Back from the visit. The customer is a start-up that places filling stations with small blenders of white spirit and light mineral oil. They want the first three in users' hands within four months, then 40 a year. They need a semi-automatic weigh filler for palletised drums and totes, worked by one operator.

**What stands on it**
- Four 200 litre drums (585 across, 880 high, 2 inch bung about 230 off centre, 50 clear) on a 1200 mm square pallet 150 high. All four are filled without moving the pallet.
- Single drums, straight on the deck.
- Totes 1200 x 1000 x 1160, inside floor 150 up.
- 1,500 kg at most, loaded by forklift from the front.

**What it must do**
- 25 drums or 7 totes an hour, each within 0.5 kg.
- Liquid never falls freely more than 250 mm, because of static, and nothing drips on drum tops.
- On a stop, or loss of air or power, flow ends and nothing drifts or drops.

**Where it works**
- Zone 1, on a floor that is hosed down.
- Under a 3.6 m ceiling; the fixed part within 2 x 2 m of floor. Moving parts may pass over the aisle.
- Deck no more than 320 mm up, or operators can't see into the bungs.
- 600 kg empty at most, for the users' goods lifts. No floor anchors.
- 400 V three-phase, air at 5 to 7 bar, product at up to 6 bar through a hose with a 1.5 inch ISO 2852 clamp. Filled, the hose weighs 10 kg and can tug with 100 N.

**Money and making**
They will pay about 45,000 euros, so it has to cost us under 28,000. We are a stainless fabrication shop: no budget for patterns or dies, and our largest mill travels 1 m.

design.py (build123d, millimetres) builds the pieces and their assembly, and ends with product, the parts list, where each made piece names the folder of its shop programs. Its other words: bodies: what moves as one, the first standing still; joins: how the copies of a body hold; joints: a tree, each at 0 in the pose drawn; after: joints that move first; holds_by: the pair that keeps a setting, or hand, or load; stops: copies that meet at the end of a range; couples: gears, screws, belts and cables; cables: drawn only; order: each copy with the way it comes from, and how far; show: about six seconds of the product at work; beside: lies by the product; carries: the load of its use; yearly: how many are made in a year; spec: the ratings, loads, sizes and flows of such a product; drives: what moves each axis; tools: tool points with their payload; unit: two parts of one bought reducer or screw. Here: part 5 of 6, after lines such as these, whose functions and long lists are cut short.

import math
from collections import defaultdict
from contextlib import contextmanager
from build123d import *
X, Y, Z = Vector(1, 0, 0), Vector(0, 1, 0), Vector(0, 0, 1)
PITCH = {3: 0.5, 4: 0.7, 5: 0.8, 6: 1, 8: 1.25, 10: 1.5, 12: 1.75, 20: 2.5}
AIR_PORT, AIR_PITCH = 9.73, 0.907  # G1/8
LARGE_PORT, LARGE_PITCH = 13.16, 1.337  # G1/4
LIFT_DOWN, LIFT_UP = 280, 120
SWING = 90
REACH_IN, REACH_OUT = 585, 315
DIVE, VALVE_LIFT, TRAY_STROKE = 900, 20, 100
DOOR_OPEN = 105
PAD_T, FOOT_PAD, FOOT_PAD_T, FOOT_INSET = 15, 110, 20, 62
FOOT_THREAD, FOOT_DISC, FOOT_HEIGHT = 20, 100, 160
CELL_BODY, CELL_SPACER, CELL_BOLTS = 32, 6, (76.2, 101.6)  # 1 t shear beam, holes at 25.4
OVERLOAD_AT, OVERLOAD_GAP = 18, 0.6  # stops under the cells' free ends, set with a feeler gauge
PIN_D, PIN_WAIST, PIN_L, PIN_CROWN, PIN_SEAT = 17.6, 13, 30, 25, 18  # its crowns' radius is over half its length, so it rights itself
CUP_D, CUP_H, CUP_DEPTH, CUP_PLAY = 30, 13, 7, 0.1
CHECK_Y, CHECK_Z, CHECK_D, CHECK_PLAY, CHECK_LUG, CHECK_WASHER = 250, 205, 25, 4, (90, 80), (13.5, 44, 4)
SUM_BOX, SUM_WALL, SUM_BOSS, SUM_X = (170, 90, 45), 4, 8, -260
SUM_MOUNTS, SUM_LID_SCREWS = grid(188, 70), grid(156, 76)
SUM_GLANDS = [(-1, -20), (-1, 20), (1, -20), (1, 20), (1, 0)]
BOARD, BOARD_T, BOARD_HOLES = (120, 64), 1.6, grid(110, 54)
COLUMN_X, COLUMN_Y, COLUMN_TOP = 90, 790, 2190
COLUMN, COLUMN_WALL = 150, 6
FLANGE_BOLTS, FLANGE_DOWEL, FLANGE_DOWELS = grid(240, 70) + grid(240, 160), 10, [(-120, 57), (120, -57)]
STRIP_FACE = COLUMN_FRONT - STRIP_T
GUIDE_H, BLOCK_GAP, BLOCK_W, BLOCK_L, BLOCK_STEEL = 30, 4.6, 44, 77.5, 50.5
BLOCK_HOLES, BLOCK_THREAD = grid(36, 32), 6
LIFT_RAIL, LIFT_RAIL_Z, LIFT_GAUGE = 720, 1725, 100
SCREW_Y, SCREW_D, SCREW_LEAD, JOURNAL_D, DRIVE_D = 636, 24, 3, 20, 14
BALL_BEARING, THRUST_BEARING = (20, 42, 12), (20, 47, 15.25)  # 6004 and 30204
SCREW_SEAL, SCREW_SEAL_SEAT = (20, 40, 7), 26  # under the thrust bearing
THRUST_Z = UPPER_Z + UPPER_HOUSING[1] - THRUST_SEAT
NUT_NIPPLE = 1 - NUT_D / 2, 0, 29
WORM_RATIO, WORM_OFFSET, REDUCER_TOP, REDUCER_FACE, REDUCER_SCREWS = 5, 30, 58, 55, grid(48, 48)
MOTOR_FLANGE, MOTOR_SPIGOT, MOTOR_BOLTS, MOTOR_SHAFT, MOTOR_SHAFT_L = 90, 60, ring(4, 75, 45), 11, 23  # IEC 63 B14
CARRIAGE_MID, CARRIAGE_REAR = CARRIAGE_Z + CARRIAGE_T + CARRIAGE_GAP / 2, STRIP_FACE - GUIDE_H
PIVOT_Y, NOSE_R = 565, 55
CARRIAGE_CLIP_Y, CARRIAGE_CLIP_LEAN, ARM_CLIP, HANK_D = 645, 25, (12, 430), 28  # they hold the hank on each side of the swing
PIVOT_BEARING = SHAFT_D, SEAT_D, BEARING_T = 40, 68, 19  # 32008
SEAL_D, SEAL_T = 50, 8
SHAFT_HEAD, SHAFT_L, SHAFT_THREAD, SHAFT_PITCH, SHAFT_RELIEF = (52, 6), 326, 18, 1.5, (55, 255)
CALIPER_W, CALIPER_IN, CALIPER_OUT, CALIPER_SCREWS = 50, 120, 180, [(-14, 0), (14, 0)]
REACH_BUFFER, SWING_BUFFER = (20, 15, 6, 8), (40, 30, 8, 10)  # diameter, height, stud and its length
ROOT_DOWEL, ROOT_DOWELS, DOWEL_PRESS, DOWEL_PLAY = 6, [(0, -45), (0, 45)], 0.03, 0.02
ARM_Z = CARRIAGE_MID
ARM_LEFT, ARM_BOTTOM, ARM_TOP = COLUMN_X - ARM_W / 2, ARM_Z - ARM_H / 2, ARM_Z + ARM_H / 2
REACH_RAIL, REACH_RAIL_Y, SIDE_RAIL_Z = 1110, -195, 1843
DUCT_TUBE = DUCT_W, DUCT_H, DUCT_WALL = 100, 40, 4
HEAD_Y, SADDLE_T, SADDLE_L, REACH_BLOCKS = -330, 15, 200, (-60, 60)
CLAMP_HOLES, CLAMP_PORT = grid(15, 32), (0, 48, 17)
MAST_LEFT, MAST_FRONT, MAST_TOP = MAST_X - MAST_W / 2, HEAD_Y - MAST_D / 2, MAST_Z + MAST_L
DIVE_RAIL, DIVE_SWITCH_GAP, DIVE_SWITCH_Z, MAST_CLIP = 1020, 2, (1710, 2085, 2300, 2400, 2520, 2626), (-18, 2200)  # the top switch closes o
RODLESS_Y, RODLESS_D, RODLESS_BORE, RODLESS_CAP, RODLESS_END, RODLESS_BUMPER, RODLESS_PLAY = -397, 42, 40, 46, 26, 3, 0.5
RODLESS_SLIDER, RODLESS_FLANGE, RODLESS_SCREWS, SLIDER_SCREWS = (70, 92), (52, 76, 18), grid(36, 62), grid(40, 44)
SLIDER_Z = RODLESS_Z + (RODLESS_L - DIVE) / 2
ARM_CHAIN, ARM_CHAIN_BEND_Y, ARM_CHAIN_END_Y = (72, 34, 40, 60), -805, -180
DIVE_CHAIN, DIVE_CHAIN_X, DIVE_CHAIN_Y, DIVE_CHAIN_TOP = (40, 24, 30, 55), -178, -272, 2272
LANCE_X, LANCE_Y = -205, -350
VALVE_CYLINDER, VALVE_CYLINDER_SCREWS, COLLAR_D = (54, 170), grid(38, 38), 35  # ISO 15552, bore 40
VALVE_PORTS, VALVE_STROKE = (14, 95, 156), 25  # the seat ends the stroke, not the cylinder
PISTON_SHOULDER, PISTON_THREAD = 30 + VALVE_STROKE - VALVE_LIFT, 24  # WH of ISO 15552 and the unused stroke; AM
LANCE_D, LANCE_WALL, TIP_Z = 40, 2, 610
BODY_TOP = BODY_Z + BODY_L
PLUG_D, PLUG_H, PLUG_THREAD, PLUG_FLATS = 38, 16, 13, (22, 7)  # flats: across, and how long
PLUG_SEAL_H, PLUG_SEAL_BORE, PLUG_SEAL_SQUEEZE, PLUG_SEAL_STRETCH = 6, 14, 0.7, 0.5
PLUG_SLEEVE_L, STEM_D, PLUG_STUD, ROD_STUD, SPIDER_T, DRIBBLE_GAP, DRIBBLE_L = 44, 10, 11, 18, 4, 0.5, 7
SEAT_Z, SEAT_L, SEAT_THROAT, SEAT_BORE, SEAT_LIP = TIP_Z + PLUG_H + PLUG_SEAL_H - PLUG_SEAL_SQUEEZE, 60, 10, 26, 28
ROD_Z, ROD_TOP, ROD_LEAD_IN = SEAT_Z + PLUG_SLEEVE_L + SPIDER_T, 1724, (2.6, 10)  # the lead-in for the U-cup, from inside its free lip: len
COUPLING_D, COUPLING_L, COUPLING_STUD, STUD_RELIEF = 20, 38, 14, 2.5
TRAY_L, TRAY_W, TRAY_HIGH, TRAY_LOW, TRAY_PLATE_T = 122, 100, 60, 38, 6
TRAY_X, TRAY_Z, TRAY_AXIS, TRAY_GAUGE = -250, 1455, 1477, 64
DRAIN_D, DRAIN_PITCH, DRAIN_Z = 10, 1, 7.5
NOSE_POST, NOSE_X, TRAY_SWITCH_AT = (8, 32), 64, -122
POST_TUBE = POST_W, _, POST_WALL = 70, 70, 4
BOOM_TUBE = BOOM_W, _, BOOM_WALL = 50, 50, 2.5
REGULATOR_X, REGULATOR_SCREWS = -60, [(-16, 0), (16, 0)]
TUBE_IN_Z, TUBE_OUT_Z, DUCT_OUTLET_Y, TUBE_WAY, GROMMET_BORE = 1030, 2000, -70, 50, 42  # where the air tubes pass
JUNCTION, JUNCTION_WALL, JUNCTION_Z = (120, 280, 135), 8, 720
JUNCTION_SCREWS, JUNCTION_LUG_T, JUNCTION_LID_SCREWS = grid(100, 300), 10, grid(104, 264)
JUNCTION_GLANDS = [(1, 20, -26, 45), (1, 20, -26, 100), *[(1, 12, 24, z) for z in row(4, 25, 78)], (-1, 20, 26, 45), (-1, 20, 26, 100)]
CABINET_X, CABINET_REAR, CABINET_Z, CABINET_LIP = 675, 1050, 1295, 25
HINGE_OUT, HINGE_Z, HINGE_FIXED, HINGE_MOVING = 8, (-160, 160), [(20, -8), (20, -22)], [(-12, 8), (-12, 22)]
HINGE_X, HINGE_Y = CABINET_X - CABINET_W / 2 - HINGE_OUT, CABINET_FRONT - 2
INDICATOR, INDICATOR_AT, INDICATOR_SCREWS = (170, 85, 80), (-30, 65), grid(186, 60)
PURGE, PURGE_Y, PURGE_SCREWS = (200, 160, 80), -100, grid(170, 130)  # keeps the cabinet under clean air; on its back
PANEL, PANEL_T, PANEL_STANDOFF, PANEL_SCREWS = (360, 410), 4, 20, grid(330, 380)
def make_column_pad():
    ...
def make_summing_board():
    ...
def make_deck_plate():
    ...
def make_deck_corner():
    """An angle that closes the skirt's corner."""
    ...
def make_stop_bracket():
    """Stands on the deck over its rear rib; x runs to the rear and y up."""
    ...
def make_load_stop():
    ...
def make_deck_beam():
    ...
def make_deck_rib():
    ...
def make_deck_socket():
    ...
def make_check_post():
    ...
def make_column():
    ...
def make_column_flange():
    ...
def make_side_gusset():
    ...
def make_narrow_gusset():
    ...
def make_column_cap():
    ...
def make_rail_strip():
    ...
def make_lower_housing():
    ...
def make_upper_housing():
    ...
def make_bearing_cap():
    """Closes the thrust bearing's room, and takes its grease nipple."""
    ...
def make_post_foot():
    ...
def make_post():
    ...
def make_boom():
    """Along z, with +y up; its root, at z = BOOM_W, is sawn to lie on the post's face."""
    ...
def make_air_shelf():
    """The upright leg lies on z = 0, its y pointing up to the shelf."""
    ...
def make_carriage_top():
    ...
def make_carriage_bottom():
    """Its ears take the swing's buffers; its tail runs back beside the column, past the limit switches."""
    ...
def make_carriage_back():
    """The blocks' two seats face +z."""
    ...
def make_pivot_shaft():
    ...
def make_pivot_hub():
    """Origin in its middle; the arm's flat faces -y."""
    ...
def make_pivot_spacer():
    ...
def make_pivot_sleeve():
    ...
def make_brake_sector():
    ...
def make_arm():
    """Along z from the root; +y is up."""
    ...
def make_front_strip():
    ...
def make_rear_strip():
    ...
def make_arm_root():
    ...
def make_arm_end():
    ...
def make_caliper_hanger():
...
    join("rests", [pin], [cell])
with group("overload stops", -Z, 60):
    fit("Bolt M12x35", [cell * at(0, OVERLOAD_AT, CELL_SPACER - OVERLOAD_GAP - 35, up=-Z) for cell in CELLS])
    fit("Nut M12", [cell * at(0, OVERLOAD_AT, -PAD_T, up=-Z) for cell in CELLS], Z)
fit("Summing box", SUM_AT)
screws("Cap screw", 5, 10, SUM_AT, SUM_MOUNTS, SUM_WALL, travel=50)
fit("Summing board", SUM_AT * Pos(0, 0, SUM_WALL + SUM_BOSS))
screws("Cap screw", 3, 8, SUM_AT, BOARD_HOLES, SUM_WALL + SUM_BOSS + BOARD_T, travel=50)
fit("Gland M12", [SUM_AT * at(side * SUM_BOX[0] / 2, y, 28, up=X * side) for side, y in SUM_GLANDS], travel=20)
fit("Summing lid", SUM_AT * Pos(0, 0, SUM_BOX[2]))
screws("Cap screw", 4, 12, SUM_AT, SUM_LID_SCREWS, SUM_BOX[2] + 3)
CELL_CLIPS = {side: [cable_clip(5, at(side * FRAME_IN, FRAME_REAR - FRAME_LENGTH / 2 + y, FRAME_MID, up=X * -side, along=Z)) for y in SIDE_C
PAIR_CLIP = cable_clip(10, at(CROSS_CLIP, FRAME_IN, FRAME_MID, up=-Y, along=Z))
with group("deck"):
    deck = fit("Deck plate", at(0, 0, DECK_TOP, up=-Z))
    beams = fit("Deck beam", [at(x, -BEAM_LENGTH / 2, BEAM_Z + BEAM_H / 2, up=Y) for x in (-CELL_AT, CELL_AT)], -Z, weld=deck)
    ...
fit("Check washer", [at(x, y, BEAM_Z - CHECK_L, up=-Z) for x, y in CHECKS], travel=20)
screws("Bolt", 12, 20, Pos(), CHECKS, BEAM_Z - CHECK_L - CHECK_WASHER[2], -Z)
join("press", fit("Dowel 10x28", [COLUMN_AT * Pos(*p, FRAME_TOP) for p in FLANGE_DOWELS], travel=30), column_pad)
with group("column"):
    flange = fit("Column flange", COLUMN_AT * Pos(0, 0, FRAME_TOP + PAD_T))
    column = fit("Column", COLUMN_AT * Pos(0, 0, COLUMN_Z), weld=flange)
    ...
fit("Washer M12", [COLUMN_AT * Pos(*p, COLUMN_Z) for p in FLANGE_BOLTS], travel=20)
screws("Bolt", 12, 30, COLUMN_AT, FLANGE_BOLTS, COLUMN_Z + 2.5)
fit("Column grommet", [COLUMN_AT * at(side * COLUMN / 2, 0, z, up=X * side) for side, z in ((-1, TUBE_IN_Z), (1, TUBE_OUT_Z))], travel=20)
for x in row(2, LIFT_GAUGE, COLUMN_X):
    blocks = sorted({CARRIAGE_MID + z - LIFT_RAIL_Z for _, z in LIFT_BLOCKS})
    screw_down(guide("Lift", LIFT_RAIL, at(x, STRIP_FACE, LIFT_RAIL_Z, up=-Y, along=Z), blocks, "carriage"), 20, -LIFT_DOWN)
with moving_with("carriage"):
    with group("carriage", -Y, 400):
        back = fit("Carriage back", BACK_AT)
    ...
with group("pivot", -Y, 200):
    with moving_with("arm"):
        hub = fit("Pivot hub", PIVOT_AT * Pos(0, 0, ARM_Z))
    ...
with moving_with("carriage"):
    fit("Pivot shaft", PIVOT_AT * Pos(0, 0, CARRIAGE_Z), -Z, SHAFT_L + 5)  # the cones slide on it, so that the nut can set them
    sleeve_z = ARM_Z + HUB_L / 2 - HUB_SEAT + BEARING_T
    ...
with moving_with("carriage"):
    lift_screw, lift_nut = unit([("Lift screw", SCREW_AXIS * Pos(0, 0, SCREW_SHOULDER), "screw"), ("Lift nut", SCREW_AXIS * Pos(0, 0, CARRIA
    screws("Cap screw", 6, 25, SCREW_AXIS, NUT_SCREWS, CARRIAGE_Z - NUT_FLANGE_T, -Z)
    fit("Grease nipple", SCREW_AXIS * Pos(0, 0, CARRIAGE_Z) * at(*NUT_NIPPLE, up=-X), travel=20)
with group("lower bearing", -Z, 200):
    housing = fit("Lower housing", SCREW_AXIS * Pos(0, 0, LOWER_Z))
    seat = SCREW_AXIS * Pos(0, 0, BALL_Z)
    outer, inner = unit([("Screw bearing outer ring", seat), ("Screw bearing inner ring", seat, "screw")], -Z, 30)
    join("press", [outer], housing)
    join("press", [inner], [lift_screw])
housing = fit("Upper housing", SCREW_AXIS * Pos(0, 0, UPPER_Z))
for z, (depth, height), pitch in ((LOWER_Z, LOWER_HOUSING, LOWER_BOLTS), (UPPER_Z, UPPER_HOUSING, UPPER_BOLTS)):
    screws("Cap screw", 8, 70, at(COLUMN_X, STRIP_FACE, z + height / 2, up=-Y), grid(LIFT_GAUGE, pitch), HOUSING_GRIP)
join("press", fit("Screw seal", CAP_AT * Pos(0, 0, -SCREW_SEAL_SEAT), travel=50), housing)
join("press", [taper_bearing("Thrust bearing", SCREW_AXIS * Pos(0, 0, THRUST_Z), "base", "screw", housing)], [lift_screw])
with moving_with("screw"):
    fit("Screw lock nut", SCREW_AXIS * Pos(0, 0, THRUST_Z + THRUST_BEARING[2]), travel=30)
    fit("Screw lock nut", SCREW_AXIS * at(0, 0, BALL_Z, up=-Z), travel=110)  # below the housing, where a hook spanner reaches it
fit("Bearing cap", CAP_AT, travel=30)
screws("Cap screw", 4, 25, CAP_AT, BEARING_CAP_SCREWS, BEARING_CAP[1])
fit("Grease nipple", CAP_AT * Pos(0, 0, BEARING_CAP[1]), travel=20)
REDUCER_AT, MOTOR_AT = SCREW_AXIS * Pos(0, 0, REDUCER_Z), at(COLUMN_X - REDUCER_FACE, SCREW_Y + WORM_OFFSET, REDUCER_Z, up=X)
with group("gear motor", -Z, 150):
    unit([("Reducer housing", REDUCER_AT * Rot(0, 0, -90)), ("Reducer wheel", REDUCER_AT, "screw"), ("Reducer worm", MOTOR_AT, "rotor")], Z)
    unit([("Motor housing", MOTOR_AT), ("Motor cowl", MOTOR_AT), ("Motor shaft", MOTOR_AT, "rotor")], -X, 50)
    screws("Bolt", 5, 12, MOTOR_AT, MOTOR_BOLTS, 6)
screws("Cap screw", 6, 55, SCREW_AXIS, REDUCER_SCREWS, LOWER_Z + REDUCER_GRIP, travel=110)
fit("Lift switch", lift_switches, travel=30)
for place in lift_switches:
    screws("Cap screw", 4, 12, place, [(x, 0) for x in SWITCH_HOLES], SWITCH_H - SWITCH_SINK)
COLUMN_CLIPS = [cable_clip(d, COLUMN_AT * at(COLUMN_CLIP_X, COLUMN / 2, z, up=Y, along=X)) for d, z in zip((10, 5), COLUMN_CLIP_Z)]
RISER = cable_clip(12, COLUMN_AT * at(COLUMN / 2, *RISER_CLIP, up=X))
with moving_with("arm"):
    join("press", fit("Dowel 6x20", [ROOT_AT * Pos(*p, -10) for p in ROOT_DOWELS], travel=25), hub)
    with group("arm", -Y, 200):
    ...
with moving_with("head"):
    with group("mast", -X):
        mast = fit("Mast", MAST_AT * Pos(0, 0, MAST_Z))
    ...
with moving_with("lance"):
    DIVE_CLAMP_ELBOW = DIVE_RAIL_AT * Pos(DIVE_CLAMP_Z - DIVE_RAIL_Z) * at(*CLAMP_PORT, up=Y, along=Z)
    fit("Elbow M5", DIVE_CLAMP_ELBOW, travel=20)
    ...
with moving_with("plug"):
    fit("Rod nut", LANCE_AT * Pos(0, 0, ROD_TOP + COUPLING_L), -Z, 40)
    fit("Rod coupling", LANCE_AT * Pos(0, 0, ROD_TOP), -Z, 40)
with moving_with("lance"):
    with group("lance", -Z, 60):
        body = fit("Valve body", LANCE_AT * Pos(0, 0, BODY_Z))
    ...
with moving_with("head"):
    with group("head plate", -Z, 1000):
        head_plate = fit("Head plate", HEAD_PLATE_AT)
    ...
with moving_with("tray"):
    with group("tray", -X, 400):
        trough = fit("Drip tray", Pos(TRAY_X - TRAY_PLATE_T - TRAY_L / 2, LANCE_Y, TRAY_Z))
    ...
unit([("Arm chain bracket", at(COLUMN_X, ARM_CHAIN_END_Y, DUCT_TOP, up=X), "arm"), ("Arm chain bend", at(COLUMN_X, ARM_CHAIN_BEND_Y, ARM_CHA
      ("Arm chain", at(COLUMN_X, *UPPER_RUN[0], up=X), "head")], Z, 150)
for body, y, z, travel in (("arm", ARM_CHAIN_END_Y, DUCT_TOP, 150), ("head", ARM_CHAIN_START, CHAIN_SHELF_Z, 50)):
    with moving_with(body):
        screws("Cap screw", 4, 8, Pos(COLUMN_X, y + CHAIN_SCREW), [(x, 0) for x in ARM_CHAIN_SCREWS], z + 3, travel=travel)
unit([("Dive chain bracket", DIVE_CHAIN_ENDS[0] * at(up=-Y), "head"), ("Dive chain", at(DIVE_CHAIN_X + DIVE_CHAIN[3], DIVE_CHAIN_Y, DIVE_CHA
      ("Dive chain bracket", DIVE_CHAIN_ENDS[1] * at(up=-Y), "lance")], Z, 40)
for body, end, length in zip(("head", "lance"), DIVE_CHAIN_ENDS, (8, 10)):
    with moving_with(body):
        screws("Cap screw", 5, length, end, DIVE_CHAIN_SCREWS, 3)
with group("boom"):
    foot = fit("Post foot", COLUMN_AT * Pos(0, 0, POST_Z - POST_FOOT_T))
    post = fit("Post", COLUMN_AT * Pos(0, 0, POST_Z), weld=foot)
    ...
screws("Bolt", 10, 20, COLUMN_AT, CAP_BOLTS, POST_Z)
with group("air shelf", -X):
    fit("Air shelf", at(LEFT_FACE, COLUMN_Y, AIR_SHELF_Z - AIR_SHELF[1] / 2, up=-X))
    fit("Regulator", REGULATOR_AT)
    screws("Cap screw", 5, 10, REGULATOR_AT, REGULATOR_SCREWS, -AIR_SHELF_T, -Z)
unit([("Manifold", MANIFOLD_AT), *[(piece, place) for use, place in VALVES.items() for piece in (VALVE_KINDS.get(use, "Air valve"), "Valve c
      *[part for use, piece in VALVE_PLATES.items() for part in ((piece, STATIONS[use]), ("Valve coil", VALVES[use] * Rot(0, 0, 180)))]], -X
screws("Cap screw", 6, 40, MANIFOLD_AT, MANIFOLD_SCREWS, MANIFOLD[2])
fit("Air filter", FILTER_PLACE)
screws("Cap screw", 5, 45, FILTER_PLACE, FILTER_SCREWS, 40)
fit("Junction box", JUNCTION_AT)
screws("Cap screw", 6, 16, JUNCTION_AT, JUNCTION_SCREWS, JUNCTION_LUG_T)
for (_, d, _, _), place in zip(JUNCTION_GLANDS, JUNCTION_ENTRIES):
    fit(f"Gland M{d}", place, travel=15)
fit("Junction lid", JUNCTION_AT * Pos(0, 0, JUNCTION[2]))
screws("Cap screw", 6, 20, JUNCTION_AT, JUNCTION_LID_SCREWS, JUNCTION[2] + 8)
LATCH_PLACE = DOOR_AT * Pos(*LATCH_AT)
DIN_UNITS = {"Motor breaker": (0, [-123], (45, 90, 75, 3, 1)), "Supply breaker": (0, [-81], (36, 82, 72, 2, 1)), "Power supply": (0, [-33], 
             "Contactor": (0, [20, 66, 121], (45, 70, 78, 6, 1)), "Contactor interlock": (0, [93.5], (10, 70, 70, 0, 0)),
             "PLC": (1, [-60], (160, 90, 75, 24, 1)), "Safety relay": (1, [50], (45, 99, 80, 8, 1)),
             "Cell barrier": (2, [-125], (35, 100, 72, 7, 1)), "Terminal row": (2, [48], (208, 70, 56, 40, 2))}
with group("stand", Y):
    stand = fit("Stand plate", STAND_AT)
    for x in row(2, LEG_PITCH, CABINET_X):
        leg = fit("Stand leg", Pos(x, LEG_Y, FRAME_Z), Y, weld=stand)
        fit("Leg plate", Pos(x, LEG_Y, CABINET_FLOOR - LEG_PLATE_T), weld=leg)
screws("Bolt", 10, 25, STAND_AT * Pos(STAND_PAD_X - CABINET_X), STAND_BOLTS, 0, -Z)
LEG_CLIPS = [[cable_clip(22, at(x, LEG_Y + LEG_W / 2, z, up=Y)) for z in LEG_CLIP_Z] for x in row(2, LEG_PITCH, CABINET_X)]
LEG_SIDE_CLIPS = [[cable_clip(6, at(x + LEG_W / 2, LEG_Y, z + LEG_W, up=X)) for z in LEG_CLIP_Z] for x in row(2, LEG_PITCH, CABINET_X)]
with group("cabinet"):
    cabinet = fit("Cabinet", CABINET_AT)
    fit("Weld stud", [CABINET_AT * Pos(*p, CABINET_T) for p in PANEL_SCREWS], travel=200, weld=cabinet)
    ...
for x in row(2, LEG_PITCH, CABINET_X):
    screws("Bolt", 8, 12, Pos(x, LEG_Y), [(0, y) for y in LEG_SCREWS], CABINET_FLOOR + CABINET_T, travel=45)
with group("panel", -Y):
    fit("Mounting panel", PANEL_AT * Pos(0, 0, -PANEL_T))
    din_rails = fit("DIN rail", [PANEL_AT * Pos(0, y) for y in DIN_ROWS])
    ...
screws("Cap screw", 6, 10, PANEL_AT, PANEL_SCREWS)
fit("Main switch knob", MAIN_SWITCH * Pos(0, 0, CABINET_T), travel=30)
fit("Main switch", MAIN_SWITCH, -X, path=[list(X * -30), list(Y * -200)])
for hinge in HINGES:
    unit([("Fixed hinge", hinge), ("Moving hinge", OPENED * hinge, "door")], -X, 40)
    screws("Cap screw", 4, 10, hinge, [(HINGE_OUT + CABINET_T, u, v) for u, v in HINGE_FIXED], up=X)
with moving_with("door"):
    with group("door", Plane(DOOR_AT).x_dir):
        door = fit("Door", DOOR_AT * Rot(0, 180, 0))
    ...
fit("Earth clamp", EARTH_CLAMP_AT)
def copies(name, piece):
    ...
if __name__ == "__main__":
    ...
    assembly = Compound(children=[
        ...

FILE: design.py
        *copies("Weld stud", make_weld_stud()),  # Weld stud
        *copies("Cable lug", make_cable_lug()),  # Cable lug
        *copies("Spring washer", make_spring_washer()),  # Spring washer
        *copies("Nut M6", make_nut(6, 5.2)),  # Nut M6
        *copies("Column pad", make_column_pad()),  # Column pad
        *copies("Levelling foot", make_levelling_foot()),  # Levelling foot
        *copies("Nut M20", make_nut(20, 18)),  # Nut M20
        *copies("Load cell", make_load_cell()),  # Load cell
        *copies("Bolt M12x50", make_bolt(12, 50)),  # Bolt M12x50
        *copies("Load pin", make_load_pin()),  # Load pin
        *copies("Bolt M12x35", make_bolt(12, 35)),  # Bolt M12x35
        *copies("Nut M12", make_nut(12, 10.8)),  # Nut M12
        *copies("Summing box", make_summing_box()),  # Summing box
        *copies("Cap screw M5x10", make_cap_screw(5, 10)),  # Cap screw M5x10
        *copies("Summing board", make_summing_board()),  # Summing board
        *copies("Cap screw M3x8", make_cap_screw(3, 8)),  # Cap screw M3x8
        *copies("Gland M12", make_gland(12)),  # Gland M12
        *copies("Summing lid", make_summing_lid()),  # Summing lid
        *copies("Cap screw M4x12", make_cap_screw(4, 12)),  # Cap screw M4x12
        *copies("Cable clip 5", make_cable_clip(5)),  # Cable clip 5
        *copies("Button screw M4x6", make_button_screw(4, 6)),  # Button screw M4x6
        *copies("Cable clip 10", make_cable_clip(10)),  # Cable clip 10
        *copies("Deck plate", make_deck_plate()),  # Deck plate
        *copies("Deck beam", make_deck_beam()),  # Deck beam
        *copies("Deck rib", make_deck_rib()),  # Deck rib
        *copies("Deck socket", make_deck_socket()),  # Deck socket
        *copies("Load cup", make_load_cup()),  # Load cup
        *copies("Check post", make_check_post()),  # Check post
        *copies("Deck corner", make_deck_corner()),  # Deck corner
        *copies("Stop bracket", make_stop_bracket()),  # Stop bracket
        *copies("Load stop", make_load_stop()),  # Load stop
        *copies("Check washer", make_ring(*CHECK_WASHER)),  # Check washer
        *copies("Bolt M12x20", make_bolt(12, 20)),  # Bolt M12x20
        *copies("Dowel 10x28", make_dowel(FLANGE_DOWEL, 28)),  # Dowel 10x28
        *copies("Column flange", make_column_flange()),  # Column flange
        *copies("Column", make_column()),  # Column
        *copies("Side gusset", make_side_gusset()),  # Side gusset
        *copies("Narrow gusset", make_narrow_gusset()),  # Narrow gusset
        *copies("Column cap", make_column_cap()),  # Column cap
        *copies("Rail strip", make_rail_strip()),  # Rail strip
        *copies("Washer M12", make_ring(13, 24, 2.5)),  # Washer M12
        *copies("Bolt M12x30", make_bolt(12, 30)),  # Bolt M12x30
        *copies("Column grommet", make_grommet(COLUMN_WALL)),  # Column grommet
        *copies("Lift rail", make_profile_rail(LIFT_RAIL)),  # Lift rail
        *copies("Lift block", make_rail_block()),  # Lift block
        *copies("Cap screw M5x20", make_cap_screw(5, 20)),  # Cap screw M5x20
        *copies("Carriage back", make_carriage_back()),  # Carriage back
        *copies("Carriage bottom", make_carriage_bottom()),  # Carriage bottom
        *copies("Carriage top", make_carriage_top()),  # Carriage top
        *copies("Washer M5", make_ring(5.3, 10, 1)),  # Washer M5
        *copies("Cap screw M5x18", make_cap_screw(5, 18)),  # Cap screw M5x18
        *copies("Cable clip 28", make_cable_clip(HANK_D)),  # Cable clip 28
        *copies("Pivot hub", make_pivot_hub()),  # Pivot hub
        *copies("Pivot bearing cup", make_bearing_cup(*PIVOT_BEARING)),  # Pivot bearing cup
        *copies("Pivot bearing cone", make_bearing_cone(*PIVOT_BEARING)),  # Pivot bearing cone
        *copies("Lip seal", make_lip_seal(SEAL_D, SEAT_D, SEAL_T)),  # Lip seal
        *copies("Pivot spacer", make_pivot_spacer()),  # Pivot spacer
        *copies("Pivot shaft", make_pivot_shaft()),  # Pivot shaft
        *copies("Pivot sleeve", make_pivot_sleeve()),  # Pivot sleeve
        *copies("Pivot lock nut", make_lock_nut(SHAFT_D, 58, 9)),  # Pivot lock nut
        *copies("Swing buffer", make_buffer(*SWING_BUFFER)),  # Swing buffer
        *copies("Brake sector", make_brake_sector()),  # Brake sector
        *copies("Cap screw M8x16", make_cap_screw(8, 16)),  # Cap screw M8x16
        *copies("Lift screw", make_lift_screw()),  # Lift screw
        *copies("Lift nut", make_lift_nut()),  # Lift nut
        *copies("Cap screw M6x25", make_cap_screw(6, 25)),  # Cap screw M6x25
        *copies("Grease nipple", make_grease_nipple()),  # Grease nipple
        *copies("Lower housing", make_lower_housing()),  # Lower housing
        *copies("Screw bearing outer ring", make_ring(27.2, *BALL_BEARING[1:])),  # Screw bearing outer ring
        *copies("Screw bearing inner ring", make_ring(JOURNAL_D, 27, BALL_BEARING[2])),  # Screw bearing inner ring
        *copies("Upper housing", make_upper_housing()),  # Upper housing
        *copies("Cap screw M8x70", make_cap_screw(8, 70)),  # Cap screw M8x70
        *copies("Screw seal", make_lip_seal(*SCREW_SEAL)),  # Screw seal
        *copies("Thrust bearing cup", make_bearing_cup(*THRUST_BEARING)),  # Thrust bearing cup
        *copies("Thrust bearing cone", make_bearing_cone(*THRUST_BEARING)),  # Thrust bearing cone
        *copies("Screw lock nut", make_lock_nut(JOURNAL_D, 32, 6)),  # Screw lock nut
        *copies("Bearing cap", make_bearing_cap()),  # Bearing cap
        *copies("Cap screw M4x25", make_cap_screw(4, 25)),  # Cap screw M4x25
        *copies("Reducer housing", make_reducer_housing()),  # Reducer housing
        *copies("Reducer wheel", make_reducer_wheel()),  # Reducer wheel
        *copies("Reducer worm", make_reducer_worm()),  # Reducer worm
        *copies("Motor housing", make_motor_housing()),  # Motor housing
        *copies("Motor cowl", make_motor_cowl()),  # Motor cowl
        *copies("Motor shaft", make_motor_shaft()),  # Motor shaft
        *copies("Bolt M5x12", make_bolt(5, 12)),  # Bolt M5x12
        *copies("Cap screw M6x55", make_cap_screw(6, 55)),  # Cap screw M6x55
        *copies("Lift switch", make_proximity_switch()),  # Lift switch
        *copies("Cable clip 12", make_cable_clip(12)),  # Cable clip 12
        *copies("Dowel 6x20", make_dowel(ROOT_DOWEL, 20)),  # Dowel 6x20
        *copies("Arm", make_arm()),  # Arm
        *copies("Arm root", make_arm_root()),  # Arm root
        *copies("Arm end", make_arm_end()),  # Arm end
        *copies("Caliper hanger", make_caliper_hanger()),  # Caliper hanger
        *copies("Reach stop", make_reach_stop()),  # Reach stop
        *copies("Front strip", make_front_strip()),  # Front strip
        *copies("Rear strip", make_rear_strip()),  # Rear strip
        *copies("Caliper", make_caliper()),  # Caliper
        *copies("Brake pad", make_brake_pad()),  # Brake pad
        *copies("Elbow G1_8", make_elbow(AIR_PORT)),  # Elbow G1_8
        *copies("Reach rail", make_profile_rail(REACH_RAIL)),  # Reach rail
        *copies("Reach block", make_rail_block()),  # Reach block
        *copies("Cap screw M5x16", make_cap_screw(5, 16)),  # Cap screw M5x16
        *copies("Rail clamp", make_rail_clamp()),  # Rail clamp
        *copies("Reach buffer", make_buffer(*REACH_BUFFER)),  # Reach buffer
        *copies("Cap screw M10x25", make_cap_screw(10, 25)),  # Cap screw M10x25
        *copies("Duct", make_duct()),  # Duct
        *copies("Duct bush", make_duct_bush()),  # Duct bush
        *copies("Duct grommet", make_grommet(DUCT_WALL)),  # Duct grommet
        *copies("Chain guard", make_chain_guard()),  # Chain guard
        *copies("Cable clip 6", make_cable_clip(6)),  # Cable clip 6
        *copies("Button screw M4x8", make_button_screw(4, 8)),  # Button screw M4x8
        *copies("Pendant back", make_pendant_back()),  # Pendant back
        *copies("Cap screw M8x20", make_cap_screw(8, 20)),  # Cap screw M8x20
        *copies("Pendant seal", make_pendant_seal()),  # Pendant seal
        *copies("Pendant right", make_pendant_right()),  # Pendant right
        *copies("Handle", make_handle()),  # Handle
        *copies("Button screw M5x10", make_button_screw(5, 10)),  # Button screw M5x10
        *copies("Pendant face", make_pendant_face()),  # Pendant face
        *copies("Pendant left", make_pendant_left()),  # Pendant left
        *copies("Barrier gland", make_barrier_gland()),  # Barrier gland
        *copies("Gland nut", make_nut(20, 3, 24)),  # Gland nut
        *copies("Black button", make_push_button()),  # Black button
        *copies("Contact block", make_contact_block()),  # Contact block
        *copies("Stop button", make_push_button(mushroom=True)),  # Stop button
        *copies("Green button", make_push_button()),  # Green button
        *copies("Mast", make_mast()),  # Mast
        *copies("Mast foot", make_mast_foot()),  # Mast foot
        *copies("Mast cap", make_mast_cap()),  # Mast cap
        *copies("Saddle side", make_saddle_side()),  # Saddle side
        *copies("Saddle floor", make_saddle_floor()),  # Saddle floor
        *copies("Head grip", make_head_grip()),  # Head grip
        *copies("Saddle rib", make_saddle_rib()),  # Saddle rib
        *copies("Mast fin", make_mast_fin()),  # Mast fin
        *copies("Chain shelf", make_chain_shelf()),  # Chain shelf
        *copies("Chain lug", make_chain_lug()),  # Chain lug
        *copies("Elbow M5", make_elbow(5)),  # Elbow M5
        *copies("Release button", make_release_button()),  # Release button
        *copies("Dive rail", make_profile_rail(DIVE_RAIL)),  # Dive rail
        *copies("Dive block", make_rail_block()),  # Dive block
        *copies("Dive cylinder", make_rodless_barrel()),  # Dive cylinder
        *copies("Dive slider", make_rodless_slider()),  # Dive slider
        *copies("Cap screw M5x25", make_cap_screw(5, 25)),  # Cap screw M5x25
        *copies("Throttle elbow", make_elbow(AIR_PORT, throttle=True)),  # Throttle elbow
        *copies("Dive switch", make_proximity_switch()),  # Dive switch
        *copies("Sensor box", make_sensor_box()),  # Sensor box
        *copies("Drive block", make_drive_block()),  # Drive block
        *copies("Slide plate", make_slide_plate()),  # Slide plate
        *copies("Lance shelf", make_lance_shelf()),  # Lance shelf
        *copies("Lance web", make_lance_web()),  # Lance web
        *copies("Valve cylinder", make_valve_cylinder()),  # Valve cylinder
        *copies("Valve piston", make_valve_piston()),  # Valve piston
        *copies("Cap screw M6x20", make_cap_screw(6, 20)),  # Cap screw M6x20
        *copies("Yoke post", make_yoke_post()),  # Yoke post
        *copies("Elbow G1_4", make_elbow(LARGE_PORT)),  # Elbow G1_4
        *copies("Rod nut", make_nut(12, 6)),  # Rod nut
        *copies("Rod coupling", make_rod_coupling()),  # Rod coupling
        *copies("Valve body", make_valve_body()),  # Valve body
        *copies("Lance tube", make_lance_tube()),  # Lance tube
        *copies("Valve seat", make_valve_seat()),  # Valve seat
        *copies("Inlet ferrule", make_inlet_ferrule()),  # Inlet ferrule
        *copies("Plug sleeve", make_plug_sleeve()),  # Plug sleeve
        *copies("Spider", make_spider()),  # Spider
        *copies("Valve rod", make_valve_rod()),  # Valve rod
        *copies("Valve plug", make_valve_plug()),  # Valve plug
        *copies("Plug seal", make_ring(PLUG_SEAL_BORE, PLUG_D, PLUG_SEAL_H)),  # Plug seal
        *copies("Bonnet", make_bonnet()),  # Bonnet
        *copies("O-ring", make_o_ring()),  # O-ring
        *copies("Rod seal", make_rod_seal()),  # Rod seal
        *copies("Rod guide", make_rod_guide()),  # Rod guide
        *copies("Gland ring", make_gland_ring()),  # Gland ring
        *copies("Cap screw M6x30", make_cap_screw(6, 30)),  # Cap screw M6x30
        *copies("Head plate", make_head_plate()),  # Head plate
        *copies("Nose post", make_nose_post()),  # Nose post
        *copies("Lance guide", make_lance_guide()),  # Lance guide
        *copies("Cap screw M5x35", make_cap_screw(5, 35)),  # Cap screw M5x35
        *copies("Tray cylinder", make_tray_cylinder()),  # Tray cylinder
        *copies("Tray piston", make_tray_piston()),  # Tray piston
        *copies("Tray switch", make_tray_switch()),  # Tray switch
        *copies("Nose nut", make_nut(16, 5, 22)),  # Nose nut
        *copies("Guide post", make_guide_post()),  # Guide post
        *copies("Hanger rod", make_hanger_rod()),  # Hanger rod
        *copies("Cap screw M8x110", make_cap_screw(8, 110)),  # Cap screw M8x110
        *copies("Drip tray", make_drip_tray()),  # Drip tray
        *copies("Tray plate", make_tray_plate()),  # Tray plate
        *copies("Tray end", make_tray_end()),  # Tray end
        *copies("Guide rod", make_guide_rod()),  # Guide rod
        *copies("Drain plug", make_drain_plug()),  # Drain plug
        *copies("Thin nut M6", make_nut(6, 3)),  # Thin nut M6
        *copies("Crossbar", make_crossbar()),  # Crossbar
        *copies("Bolt M6x16", make_bolt(6, 16)),  # Bolt M6x16
        *copies("Arm chain bracket", make_arm_chain_bracket()),  # Arm chain bracket
        *copies("Arm chain bend", make_chain_bend(*ARM_CHAIN)),  # Arm chain bend
        *copies("Arm chain", make_arm_chain()),  # Arm chain
        *copies("Cap screw M4x8", make_cap_screw(4, 8)),  # Cap screw M4x8
        *copies("Dive chain bracket", make_dive_chain_bracket()),  # Dive chain bracket
        *copies("Dive chain", make_chain_bend(*DIVE_CHAIN)),  # Dive chain
        *copies("Cap screw M5x8", make_cap_screw(5, 8)),  # Cap screw M5x8
        *copies("Post foot", make_post_foot()),  # Post foot
        *copies("Post", make_post()),  # Post
        *copies("Boom", make_boom()),  # Boom
        *copies("Hose eye", make_hose_eye()),  # Hose eye
        *copies("Tube plug", make_tube_plug(BOOM_W, BOOM_WALL)),  # Tube plug
        *copies("Post plug", make_tube_plug(POST_W, POST_WALL)),  # Post plug
        *copies("Bolt M10x20", make_bolt(10, 20)),  # Bolt M10x20
        *copies("Air shelf", make_air_shelf()),  # Air shelf
        *copies("Regulator", make_regulator()),  # Regulator
        *copies("Manifold", make_manifold()),  # Manifold
        *copies("Air valve", make_air_valve(1)),  # Air valve
        *copies("Valve coil", make_valve_coil()),  # Valve coil
        *copies("Double valve", make_air_valve(2)),  # Double valve
        *copies("Brake valve", make_air_valve(2)),  # Brake valve
        *copies("Throttle plate", make_valve_plate()),  # Throttle plate
        *copies("Regulator plate", make_valve_plate()),  # Regulator plate
        *copies("Cap screw M6x40", make_cap_screw(6, 40)),  # Cap screw M6x40
        *copies("Air filter", make_air_filter()),  # Air filter
        *copies("Cap screw M5x45", make_cap_screw(5, 45)),  # Cap screw M5x45
        *copies("Junction box", make_junction_box()),  # Junction box
        *copies("Cap screw M6x16", make_cap_screw(6, 16)),  # Cap screw M6x16
        *copies("Gland M20", make_gland(20)),  # Gland M20
        *copies("Junction lid", make_junction_lid()),  # Junction lid
        *copies("Stand plate", make_stand_plate()),  # Stand plate
        *copies("Stand leg", make_stand_leg()),  # Stand leg
        *copies("Leg plate", make_leg_plate()),  # Leg plate
        *copies("Bolt M10x25", make_bolt(10, 25)),  # Bolt M10x25
        *copies("Cable clip 22", make_cable_clip(22)),  # Cable clip 22
        *copies("Cabinet", make_cabinet()),  # Cabinet
        *copies("Door frame", make_door_frame()),  # Door frame
        *copies("Door gasket", make_door_gasket()),  # Door gasket
        *copies("Standoff", make_standoff()),  # Standoff
        *copies("Purge vent", make_purge_vent()),  # Purge vent
        *copies("Purge unit", make_purge_unit()),  # Purge unit
        *copies("Cap screw M6x12", make_cap_screw(6, 12)),  # Cap screw M6x12
        *copies("Bolt M8x12", make_bolt(8, 12)),  # Bolt M8x12
        *copies("Mounting panel", make_mounting_panel()),  # Mounting panel
        *copies("DIN rail", make_din_rail()),  # DIN rail
        *copies("Motor breaker", make_din_unit(*DIN_UNITS["Motor breaker"][2])),  # Motor breaker
        *copies("Supply breaker", make_din_unit(*DIN_UNITS["Supply breaker"][2])),  # Supply breaker
        *copies("Power supply", make_din_unit(*DIN_UNITS["Power supply"][2])),  # Power supply
        *copies("Contactor", make_din_unit(*DIN_UNITS["Contactor"][2])),  # Contactor
        *copies("Contactor interlock", make_din_unit(*DIN_UNITS["Contactor interlock"][2])),  # Contactor interlock
        *copies("PLC", make_din_unit(*DIN_UNITS["PLC"][2])),  # PLC
        *copies("Safety relay", make_din_unit(*DIN_UNITS["Safety relay"][2])),  # Safety relay
        *copies("Cell barrier", make_din_unit(*DIN_UNITS["Cell barrier"][2])),  # Cell barrier
        *copies("Terminal row", make_din_unit(*DIN_UNITS["Terminal row"][2])),  # Terminal row
        *copies("Button screw M6x16", make_button_screw(6, 16)),  # Button screw M6x16
        *copies("Cap screw M6x10", make_cap_screw(6, 10)),  # Cap screw M6x10
        *copies("Main switch knob", make_main_switch_knob()),  # Main switch knob
        *copies("Main switch", make_main_switch()),  # Main switch
        *copies("Fixed hinge", make_fixed_hinge()),  # Fixed hinge
        *copies("Moving hinge", make_moving_hinge()),  # Moving hinge
        *copies("Cap screw M4x10", make_cap_screw(4, 10)),  # Cap screw M4x10
        *copies("Door", make_door()),  # Door
        *copies("Indicator", make_indicator()),  # Indicator
        *copies("Door pull", make_door_pull()),  # Door pull
        *copies("Latch barrel", make_latch_barrel()),  # Latch barrel
        *copies("Latch spindle", make_latch_spindle()),  # Latch spindle
        *copies("Latch tongue", make_latch_tongue()),  # Latch tongue
        *copies("Button screw M5x8", make_button_screw(5, 8)),  # Button screw M5x8
        *copies("Earth clamp", make_earth_clamp()),  # Earth clamp
    ])


# ---------------------------------------------------------------- the product


def thread(male, d, start, way, length, pitch=None):
    return {"male": male, "d": d, "pitch": pitch or PITCH[d], "from": list(Vector(start)), "to": list(Vector(start) + way * length)}


def taps(d, depth, way, points, pitch=None):
    return [thread(False, d, p, way, depth, pitch) for p in points]


def made(names, material, finish):
    return {name: {"folder": name.lower().replace(" ", "_"), "material": material, "finish": finish} for name in names.split(", ")}


def bought(name, material, finish, grams, threads=None):
    return {"bought": name, "material": material, "finish": finish, "grams": grams, **({"threads": threads} if threads else {})}


STAINLESS, BRIGHT, OLIVE = "stainless steel 304", "stainless steel", "#8a9070 paint"
STANDARDS = {"Cap screw": "ISO4762", "Button screw": "ISO7380", "Bolt": "ISO4017", "Nut": "ISO4032", "Thin nut": "ISO4035", "Washer": "ISO7089", "Dowel": "ISO2338"}
LEAD_SCREW = f"trapezoidal lead screw Tr{SCREW_D} x {SCREW_LEAD} with bronze nut and steel safety nut, self-locking, ends machined"
REDUCER = f"worm gearbox reducer size 30, {WORM_RATIO}:1, 63 B14 input, hollow shaft {DRIVE_D}"
MOTOR = "IEC induction motor 63 B14, 0.18 kW, 1350 rpm, 230/400 V, IP55, Ex eb IIB T4"
CALIPER = "pneumatic caliper brake, spring-applied, air-released, holds 1500 N at the disc"
RODLESS = f"rodless air cylinder {RODLESS_BORE} x {DIVE}, magnetic coupling of 920 N, with bumpers, 754 N at 6 bar"
VALVE_DRIVE = f"three-position air cylinder 40 x {VALVE_STROKE}, ISO 15552 front, double-acting, 450 N closing spring, stroke adjuster, 754 N at 6 bar"
TRAY_DRIVE = "round air cylinder 16 x 100, magnetic piston, with reed switch 24 V Ex mb on a band, 121 N at 6 bar"
VALVE_ISLAND = "pneumatic solenoid valve manifold, 8 stations, 24 V DC 3 W coils Ex mb on a common plug, push-in ports, silencers"
SUMMING_BOX, JUNCTION_BOX = "stainless enclosure 170 x 90 x 48, IP66, outside lugs", "cast junction box 280 x 120 x 143, IP66, Ex e, outside lugs, with terminals"
ARM_LINKS, DIVE_LINKS = (f"energy chain {h} x {w}, R{r}, antistatic, with end brackets" for w, h, _, r in (ARM_CHAIN, DIVE_CHAIN))
HINGE, LATCH = f"screw-on cabinet hinge 60, stop at {DOOR_OPEN} degrees", "quarter-turn cabinet latch with wing knob and detent"

pieces = {
    **made("Side rail, End rail, Cross rail, Column bearer, Foot pad, Cell seat, Seat gusset, Check lug, Stand pad, Column pad", "mild steel S235", "#8f9999 paint"),
    **made("Stand plate, Stand leg, Leg plate", "mild steel S235", OLIVE),
    **made("Deck plate, Deck corner, Stop bracket, Load stop, Deck beam, Deck rib, Deck socket, Check post, Column, Column flange, Side gusset, Narrow gusset, Column cap, Rail strip, Post foot, Post, Boom, Air shelf, "
           "Carriage top, Carriage bottom, Carriage back, Pivot hub, Pivot spacer, Pivot sleeve, Brake sector, Arm, Arm root, Arm end, Caliper hanger, Reach stop, Front strip, Rear strip, Duct, Chain guard, "
           "Pendant back, Pendant face, Pendant left, Pendant right, Handle, Mast, Mast foot, Mast cap, Mast fin, Saddle side, Saddle floor, Saddle rib, Head grip, Chain shelf, Chain lug, "
           "Slide plate, Drive block, Lance shelf, Lance web, Yoke post, Valve body, Lance tube, Valve seat, Bonnet, Gland ring, Valve rod, Rod coupling, Valve plug, Plug sleeve, Spider, "
           "Head plate, Hanger rod, Drip tray, Tray end, Tray plate, Guide rod, Crossbar, Nose post, Cabinet, Door frame, Door, Door pull", STAINLESS, BRIGHT),
    **made("Lower housing, Upper housing, Bearing cap", "aluminium 6061-T6", "aluminium"),
    **made("Pivot shaft", "steel C45", "blackened steel"),
    **made("Rod guide, Lance guide", "PTFE", "white plastic"),
    **made("Guide post", "acetal (POM)", "dark grey plastic"),
    **made("Door gasket, Pendant seal", "foam", "black rubber"),
    **made("Mounting panel", "galvanised steel DX51D", "zinc steel"),
    **made("Summing board", "FR4", "green"),

    **{name: {"bought": f"{STANDARDS[kind]} {size}", "finish": BRIGHT} for name in PLACES for kind, _, size in [name.rpartition(" ")] if kind in STANDARDS},
    # Friction alone holds the lift's rails and blocks sideways: there these screws are tightened to 8.8 N m.
    **{f"Cap screw {size}": {"bought": f"ISO4762 {size} 12.9", "finish": "zinc flake steel"} for size in ("M5x18", "M5x20")},
    "Rod nut": {"bought": "ISO4035 M12x1.25", "finish": BRIGHT},
    "O-ring": {"bought": "ORING 32x2.5", "material": "rubber FKM"},
    "Plug seal": bought(f"flat seal {PLUG_D} x {PLUG_SEAL_BORE} x {PLUG_SEAL_H}, 80 Shore A", "rubber FKM", "white plastic", 11),
    "Screw bearing outer ring": {"bought": "BEARING 6004"},
    "Screw bearing inner ring": {"bought": "BEARING 6004"},
    "Levelling foot": bought("levelling foot M20 x 125, base 100, 2000 kg", "steel", "zinc steel", 750, [thread(True, FOOT_THREAD, (0, 0, 36), Z, FOOT_HEIGHT - 36)]),
    "Load cell": bought("shear beam load cell 1 t, C3, IP67, Ex ia, 350 ohm, blind load hole, with spacer", "alloy steel", "nickel", 950),
    "Load pin": bought(f"load cell rocker pin {PIN_D} x {PIN_L}, self-centring, hardened", "stainless steel 420", BRIGHT, 41),
    "Load cup": bought(f"receiver cup {CUP_D} x {CUP_H} for a rocker pin, hardened", "stainless steel 420", BRIGHT, 57),
    "Check washer": bought("extra large washer M12, ISO 7094, 44 x 4", STAINLESS, BRIGHT, 44),
    "Summing box": bought(SUMMING_BOX, STAINLESS, BRIGHT, 700, taps(4, 12, -Z, [(*p, SUM_BOX[2]) for p in SUM_LID_SCREWS]) + taps(3, SUM_BOSS, -Z, [(*p, SUM_WALL + SUM_BOSS) for p in BOARD_HOLES])
                          + [thread(False, 12, (s * SUM_BOX[0] / 2, y, 28), X * -s, SUM_WALL, 1.5) for s, y in SUM_GLANDS]),
    "Summing lid": bought("lid with gasket of " + SUMMING_BOX, STAINLESS, BRIGHT, 250),
    **{f"Gland M{d}": bought(f"brass cable gland M{d} x 1.5, IP68, Ex e", "brass", "nickel", grams, [thread(True, d, (0, 0, 0), -Z, 7, 1.5)]) for d, grams in ((12, 15), (20, 47))},
    "Gland nut": bought("locknut M20 x 1.5", "brass", "nickel", 4, taps(20, 3, Z, [(0, 0, 0)], 1.5)),
    "Barrier gland": bought("flameproof barrier cable gland M20 x 1.5", "brass", OLIVE, 420, [thread(True, 20, (0, 0, 0), -Z, 9, 1.5)]),
    **{f"{name} {part}": bought(f"profile rail and carriage 20, tall block, {length} long, 17.8 kN", "bearing steel", "ground steel", grams, threads)
       for name, length in (("Lift", LIFT_RAIL), ("Reach", REACH_RAIL), ("Dive", DIVE_RAIL))
       for part, grams, threads in (("rail", round(2.21 * length), None), ("block", 300, taps(5, BLOCK_THREAD, -Z, [(*p, GUIDE_H) for p in BLOCK_HOLES])))},
    "Rail clamp": bought("pneumatic rail clamp for size 20, spring-applied, 600 N", "steel", "nickel", 380, taps(5, 9, -Z, [(*p, GUIDE_H) for p in CLAMP_HOLES]) + taps(5, 6, -Y, [CLAMP_PORT])),
    "Lift screw": bought(LEAD_SCREW, "steel C45", "steel", 2700, [thread(True, JOURNAL_D, (0, 0, SCREW_TOP - SCREW_SHOULDER), -Z, 11, 1),
                                                                  thread(True, JOURNAL_D, (0, 0, BALL_Z - SCREW_SHOULDER + 1), -Z, 9, 1)]),
    "Lift nut": bought(LEAD_SCREW, "bronze", "bronze", 500, taps(6, 6, X, [NUT_NIPPLE])),
    "Grease nipple": bought("cone-head lubricating nipple M6, straight, stainless", STAINLESS, BRIGHT, 3, [thread(True, 6, (0, 0, 0), -Z, 5.5)]),
    "Screw lock nut": bought("bearing lock nut KM4, M20 x 1, self-locking", "steel", "blackened steel", 20, taps(20, 6, Z, [(0, 0, 0)], 1)),
    "Pivot lock nut": bought("bearing lock nut KM8, M40 x 1.5, self-locking", "steel", "zinc steel", 85, taps(40, 9, Z, [(0, 0, 0)], 1.5)),
    **{f"{name} {part}": bought(f"taper roller bearing {size}", "bearing steel 100Cr6", "ground steel", grams)
       for name, size, weights in (("Thrust bearing", "30204, 20 x 47 x 15.25", (40, 80)), ("Pivot bearing", "32008, 40 x 68 x 19", (89, 181))) for part, grams in zip(("cup", "cone"), weights)},
    "Rod seal": bought("hydraulic rod seal 14 x 22 x 5, polyurethane u-cup, 400 bar", "polyurethane 93 shore a", "blue", 1.09),
    "Duct bush": bought("cable bush for tube 100 x 40", "rubber NBR", "black rubber", 8),
    "Lip seal": bought("rotary shaft seal 50 x 68 x 8, type A, NBR", "rubber NBR", "black rubber", 20),
    "Screw seal": bought("rotary shaft seal 20 x 40 x 7, type A, NBR", "rubber NBR", "black rubber", 10),
    "Reducer housing": bought(REDUCER, "aluminium", "aluminium", 900, taps(6, 10, -Z, [(*p, REDUCER_TOP) for p in REDUCER_SCREWS])),
    "Reducer wheel": bought(REDUCER, "bronze", "bronze", 300),
    "Reducer worm": bought(REDUCER, "steel", "steel", 120),
    "Motor housing": bought(MOTOR, "aluminium", "#5d6b78 paint", 3784, taps(5, 10, -Z, MOTOR_BOLTS)),
    "Motor cowl": bought(MOTOR, "mild steel", "black paint", 129),
    "Motor shaft": bought(MOTOR, "steel C45", "steel", 387),
    "Lift switch": bought("proximity switch 24 V 0.2 A, Ex mb, two-wire, opens on any metal 8 mm from its top, block 30 x 16 x 12", "PBT", "dark grey plastic", 20),
    "Dive switch": bought("proximity switch 24 V, Ex mb, PNP, closes on any metal 5 mm from its end, block 30 x 16 x 12", "PBT", "dark grey plastic", 20),
    "Release button": bought("potted push button 24 V, Ex mb, momentary, block 30 x 28 x 18", "PBT", "black plastic", 30),
    "Tray switch": bought(TRAY_DRIVE, "PBT", "dark grey plastic", 8),
    "Nose nut": bought("nose nut M16 x 1.5, 22 across flats", "steel", "zinc steel", 9, taps(16, 5, Z, [(0, 0, 0)], 1.5)),
    "Caliper": bought(CALIPER, "aluminium", "dark grey paint", 900, taps(6, 12, Y, [(x, 0, z) for x, z in CALIPER_SCREWS]) + taps(AIR_PORT, 8, Z, [(0, CALIPER_CHAMBER, -70)], AIR_PITCH)),
    "Brake pad": bought(CALIPER, "friction lining", "dark grey", 8),
    **{name: bought(f"rubber buffer {d} x {height}, one stud M{stud}", "rubber NR on steel", "light grey plastic", grams, [thread(True, stud, (0, 0, 0), -Z, length)])
       for name, (d, height, stud, length), grams in (("Reach buffer", REACH_BUFFER, 12), ("Swing buffer", SWING_BUFFER, 65))},
    "Dive cylinder": bought(RODLESS, "stainless steel and aluminium", BRIGHT, 2200, [thread(False, AIR_PORT, port.position, -axis_of(port), 8, AIR_PITCH) for port in RODLESS_PORTS]),
    "Dive slider": bought(RODLESS, "aluminium", "anodised aluminium", 1500, taps(5, 9, X, [(-RODLESS_SLIDER[0] / 2, y, z) for y, z in SLIDER_SCREWS])),
    "Valve cylinder": bought(VALVE_DRIVE, "aluminium", "anodised aluminium", 1100,
                             taps(6, 16, -Z, VALVE_CYLINDER_SCREWS) + taps(LARGE_PORT, 11, X, [(-VALVE_CYLINDER[0] / 2, 0, -z) for z in VALVE_PORTS], LARGE_PITCH)),
    "Valve piston": bought(VALVE_DRIVE, "stainless steel", "chrome", 240, [thread(True, 12, (0, 0, PISTON_SHOULDER), Z, PISTON_THREAD, 1.25)]),
    "Tray cylinder": bought(TRAY_DRIVE, "stainless steel and aluminium", "aluminium", 92, [thread(True, 16, (0, 0, 0), Z, 17, 1.5), *taps(5, 5, -Y, [(0, 10, -6), (0, 10, -146)])]),
    "Tray piston": bought(TRAY_DRIVE, "stainless steel", "chrome", 44, [thread(True, 6, (0, 0, 22), Z, 16)]),
    "Elbow G1_8": bought("push-in elbow G1/8, 6 mm tube, swivelling, 10 bar", "brass", "nickel", 13, [thread(True, AIR_PORT, (0, 0, 0), -Z, 0.6 * AIR_PORT, AIR_PITCH)]),
    "Elbow G1_4": bought("push-in elbow G1/4, 6 mm tube, swivelling, 10 bar", "brass", "nickel", 20, [thread(True, LARGE_PORT, (0, 0, 0), -Z, 0.6 * LARGE_PORT, LARGE_PITCH)]),
    "Throttle elbow": bought("one-way exhaust throttle G1/8, 6 mm tube, swivelling, 10 bar", "brass", "nickel", 22, [thread(True, AIR_PORT, (0, 0, 0), -Z, 0.6 * AIR_PORT, AIR_PITCH)]),
    "Elbow M5": bought("push-in elbow M5, 6 mm tube, swivelling, 10 bar", "brass", "nickel", 7, [thread(True, 5, (0, 0, 0), -Z, 3)]),
    "Manifold": bought(VALVE_ISLAND, "aluminium", "aluminium", 950),
    **{name: bought(VALVE_ISLAND, "aluminium", "aluminium", grams) for name, grams in (("Air valve", 150), ("Brake valve", 155), ("Double valve", 160), ("Throttle plate", 90), ("Regulator plate", 110))},
    "Valve coil": bought(VALVE_ISLAND, "PA6 over copper", "black plastic", 70),
    "Regulator": bought("air regulator 0.5 to 6 bar with gauge and pressure switch Ex mb", "aluminium", "dark grey paint", 380, taps(5, 10, Z, REGULATOR_SCREWS)),
    "Air filter": bought("air filter 40 um with drain, soft start and lockable shut-off and dump valve, push-in ports", "aluminium", "aluminium", 180),
    # The weight of each chain's straight runs is counted with its bend
    **{name: bought(ARM_LINKS, "PA6", "black plastic", grams) for name, grams in (("Arm chain", 230), ("Arm chain bend", 740), ("Arm chain bracket", 20))},
    **{name: bought(DIVE_LINKS, "PA6", "black plastic", grams) for name, grams in (("Dive chain", 260), ("Dive chain bracket", 12))},
    **{name: bought(f"open grommet {TUBE_WAY} x {GROMMET_BORE} for a {wall} mm wall", "rubber NBR", "black rubber", 8) for name, wall in (("Column grommet", COLUMN_WALL), ("Duct grommet", DUCT_WALL))},
    "Sensor box": bought("passive sensor distribution box, 8 ports M8, 24 V, Ex e", "PBT", "grey plastic", 110),
    "Inlet ferrule": bought("weld ferrule 1.5 inch, ISO 2852 clamp, 55 long", STAINLESS, BRIGHT, 110),
    "Tube plug": bought("tube end plug or cap, plug for tube 50 x 50 x 1-2.5", "polyethylene", "#4a2626 plastic", 14),
    "Post plug": bought("ribbed end plug for tube 70 x 70 x 4", "polyethylene", "grey plastic", 26),
    "Drain plug": bought("wing drain plug M10 x 1 with PTFE seal", STAINLESS, BRIGHT, 14, [thread(True, DRAIN_D, (0, 0, 0), -Z, TRAY_PLATE_T, DRAIN_PITCH)]),
    "Hose eye": bought("weld-on eye 12", STAINLESS, "dark grey", 14),
    "Weld stud": bought("wide-flange earthing stud M6 x 12 for stud welding, flange 14, stainless A2", STAINLESS, BRIGHT, 3.4, [thread(True, 6, (0, 0, 2), Z, 10)]),
    "Cable lug": bought("tubular cable lug for M6, to 6 mm2", "copper, tinned", "tin", 3),
    "Spring washer": bought("spring lock washer M6, DIN 127 B, 6.1 x 11.8 x 1.6", "zinc steel", "zinc steel", 0.855),
    "Earth clamp": bought("drum earthing clamp with carbide points", STAINLESS, "black plastic", 200),
    **{f"Cable clip {d}": bought(f"cable clip {d} mm, rubber-lined, for M4", STAINLESS, "black rubber", 3 + d / 4) for d in (5, 6, 10, 12, 22, HANK_D)},
    "Junction box": bought(JUNCTION_BOX, "aluminium", "#5c6648 paint", 3600, taps(6, 16, -Z, [(*p, JUNCTION[2]) for p in JUNCTION_LID_SCREWS])
                           + [thread(False, d, (x, s * JUNCTION[1] / 2, z), Y * -s, JUNCTION_WALL, 1.5) for s, d, x, z in JUNCTION_GLANDS]),
    "Junction lid": bought("lid with gasket of " + JUNCTION_BOX, "aluminium", "#5c6648 paint", 720),
    **{name: bought(kind, "PA6", f"{colour} plastic", 20, [thread(True, 22, (0, 0, 0), -Z, 14, 1.5)]) for name, kind, colour in (
        ("Black button", "industrial push button head 22 mm, momentary, black", "black"), ("Green button", "industrial push button head 22 mm, momentary, green", "green"),
        ("Stop button", "emergency stop button head 22 mm, 40 mm mushroom, twist release", "red"))},
    "Contact block": bought("contact block 22 mm with fixing ring, two contacts, 24 V 10 A, Ex de", "PA6", "grey plastic", 30, taps(22, 12, -Z, [(0, 0, 0)], 1.5)),
    "Indicator": bought("weighing indicator and batch controller, six-wire input, set-point relays, panel mount, 24 V 8 W", "ABS", "dark grey plastic", 800, taps(4, 7, Z, INDICATOR_SCREWS)),
    "DIN rail": bought("DIN rail TH 35 x 7.5", "steel", "zinc steel", 105),
    "Main switch knob": bought("padlockable knob of a main switch, for a 22 mm hole", "PA6", "red plastic", 45, [thread(True, 22, (0, 0, 0), -Z, 14, 1.5)]),
    "Main switch": bought("main switch, four poles, 400 V 16 A, with fixing ring", "PA6", "grey plastic", 130, taps(22, 12, -Z, [(0, 0, 0)], 1.5)),
    "Motor breaker": bought("motor protection circuit breaker, three poles, 400 V, 0.4 to 0.63 A", "PA6", "white plastic", 260),
    "Supply breaker": bought("circuit breaker C2, two poles, 230 V 2 A", "PA6", "white plastic", 220),
    "Power supply": bought("DIN rail power supply 230 V to 24 V 100 W, fused", "PC", "grey plastic", 270),
    "Safety relay": bought("two-channel safety relay 24 V, monitored reset, four contacts", "PA6", "yellow plastic", 320),
    "Contactor": bought("contactor 400 V 9 A, two mirror break contacts, coil 24 V DC 2.4 W", "PA6", "dark grey plastic", 300),
    "Contactor interlock": bought("mechanical interlock for a reversing pair, 10 wide", "PA6", "grey plastic", 25),
    "PLC": bought("PLC 24 V, 24 inputs, 16 transistor outputs 0.5 A", "ABS", "dark grey plastic", 520),
    "Cell barrier": bought("intrinsic safety barrier for load cells, six wires and screen", "PA6", "blue plastic", 210),
    "Terminal row": bought("terminal strip, 40 two-tier blocks, 80 poles, 2.5 mm2, with earth terminals", "PA6", "grey plastic", 520),
    "Purge unit": bought("purge and pressurising unit Ex px, 400 V, with its own flameproof isolator", "aluminium", OLIVE, 4200, taps(6, 12, Z, PURGE_SCREWS)),
    "Purge vent": bought("relief vent with spark arrester M20 x 1.5", STAINLESS, BRIGHT, 160, [thread(True, 20, (0, 0, 0), -Z, 9, 1.5)]),
    "Standoff": bought("hexagon standoff M6 x 20, tapped through", "steel", "zinc steel", 9, taps(6, PANEL_STANDOFF, Z, [(0, 0, 0)])),
    "Fixed hinge": bought(HINGE, STAINLESS, BRIGHT, 85, taps(4, HINGE_OUT, X, [(0, u, v) for u, v in HINGE_FIXED])),
    "Moving hinge": bought(HINGE, STAINLESS, BRIGHT, 50, taps(4, HINGE_OUT, X, [(0, u, v) for u, v in HINGE_MOVING])),
    "Latch barrel": bought(LATCH, "zinc", "chrome", 40, [thread(True, 20, (0, 0, 0), -Z, 18, 1.5)]),
    "Latch spindle": bought(LATCH, "zinc", "black paint", 45, taps(5, 11.8, Z, [(0, 0, -LATCH_GRIP - 2.8)])),
    "Latch tongue": bought("ramped tongue 34 for a quarter-turn latch", "steel", "zinc steel", 16),
}
pieces["Cell seat"]["threads"] = taps(12, PAD_T, Z, [(0, y) for y in (*CELL_BOLTS, OVERLOAD_AT)])
pieces["Pivot shaft"]["threads"] = [thread(True, SHAFT_D, (0, 0, SHAFT_L), -Z, SHAFT_THREAD, SHAFT_PITCH)]
pieces["Foot pad"]["threads"] = taps(FOOT_THREAD, FOOT_PAD_T, Z, [(0, 0, 0)])
pieces["Plug sleeve"]["threads"] = [thread(True, 8, (0, 0, PLUG_SLEEVE_L + SPIDER_T), Z, ROD_STUD - SPIDER_T), thread(True, 8, (0, 0, -STUD_RELIEF), -Z, PLUG_STUD - STUD_RELIEF)]
pieces["Valve plug"]["threads"] = taps(8, PLUG_THREAD, -Z, [(0, 0, SEAT_Z - TIP_Z)])
pieces["Tray plate"]["threads"] = taps(DRAIN_D, TRAY_PLATE_T, Z, [(0, DRAIN_Z, 0)], DRAIN_PITCH)
pieces["Valve rod"]["threads"] = taps(8, ROD_STUD, Z, [(0, 0, 0)]) + taps(8, ROD_STUD, -Z, [(0, 0, ROD_TOP - ROD_Z)])
pieces["Rod coupling"]["threads"] = [thread(True, 8, (0, 0, -STUD_RELIEF), -Z, COUPLING_STUD - STUD_RELIEF), *taps(12, 20, -Z, [(0, 0, COUPLING_L)], 1.25)]

SCREW_TURN = 360 / SCREW_LEAD
LANCE_TIP = [LANCE_X, LANCE_Y, TIP_Z]

product = {
    "name": "Swing-arm weigh filler for drums and totes",
    "yearly": 40,
    "pieces": pieces,
    "bodies": dict(BODIES),
    "joins": JOINS,
    # With dive and lift both at the top the valve's cylinder reaches 3073, and passes nearly 40 under the hose boom's eyes at any swing and reach.
    # The cabinet's door is shut for work: standing open, it is in the way of the lowered arm.
    "joints": [
        {"name": "lift", "type": "slide", "on": "base", "moves": "carriage", "at": [COLUMN_X, STRIP_FACE, CARRIAGE_MID], "axis": [0, 0, 1], "range": [-LIFT_DOWN, LIFT_UP]},
        {"name": "screw", "type": "hinge", "on": "base", "moves": "screw", "at": [COLUMN_X, SCREW_Y, THRUST_Z], "axis": [0, 0, 1]},
        {"name": "rotor", "type": "hinge", "on": "base", "moves": "rotor", "at": list(MOTOR_AT.position), "axis": [1, 0, 0]},
        {"name": "swing", "type": "hinge", "on": "carriage", "moves": "arm", "at": [COLUMN_X, PIVOT_Y, ARM_Z], "axis": [0, 0, 1], "range": [-SWING, SWING], "holds_by": ["Brake pad-1", "Brake sector-1"]},
        {"name": "reach", "type": "slide", "on": "arm", "moves": "head", "at": [COLUMN_X, HEAD_Y, ARM_BOTTOM], "axis": [0, -1, 0], "range": [-REACH_IN, REACH_OUT], "holds_by": ["Rail clamp-1", "Reach rail-2"]},
        {"name": "dive", "type": "slide", "on": "head", "moves": "lance", "at": [MAST_LEFT, HEAD_Y, SLIDER_Z], "axis": [0, 0, 1], "range": [0, DIVE], "holds_by": ["Rail clamp-2", "Dive rail-1"]},
        {"name": "arm chain", "type": "slide", "on": "arm", "moves": "arm chain", "at": [COLUMN_X, ARM_CHAIN_BEND_Y, ARM_CHAIN_Z], "axis": [0, -1, 0], "range": [-REACH_IN / 2, REACH_OUT / 2]},
        {"name": "dive chain", "type": "slide", "on": "head", "moves": "dive chain", "at": [DIVE_CHAIN_FIXED, DIVE_CHAIN_Y, DIVE_CHAIN_TOP], "axis": [0, 0, 1], "range": [0, DIVE / 2]},
        {"name": "valve", "type": "slide", "on": "lance", "moves": "plug", "at": [LANCE_X, LANCE_Y, BODY_TOP], "axis": [0, 0, -1], "range": [0, VALVE_LIFT]},
        {"name": "tray", "type": "slide", "on": "head", "moves": "tray", "at": [NOSE_X, LANCE_Y, TRAY_AXIS], "axis": [1, 0, 0], "range": [0, TRAY_STROKE], "after": {"dive": DIVE}},
        {"name": "door", "type": "hinge", "on": "base", "moves": "door", "at": [HINGE_X, HINGE_Y, CABINET_Z], "axis": [0, 0, 1], "range": [0, DOOR_OPEN]},
        {"name": "latch", "type": "hinge", "on": "door", "moves": "latch", "at": list(LATCH_PLACE.position), "axis": list(axis_of(LATCH_PLACE)), "range": [0, 90], "after": {"door": DOOR_OPEN},
         "holds_by": ["Latch spindle-1", "Latch barrel-1"]},
    ],
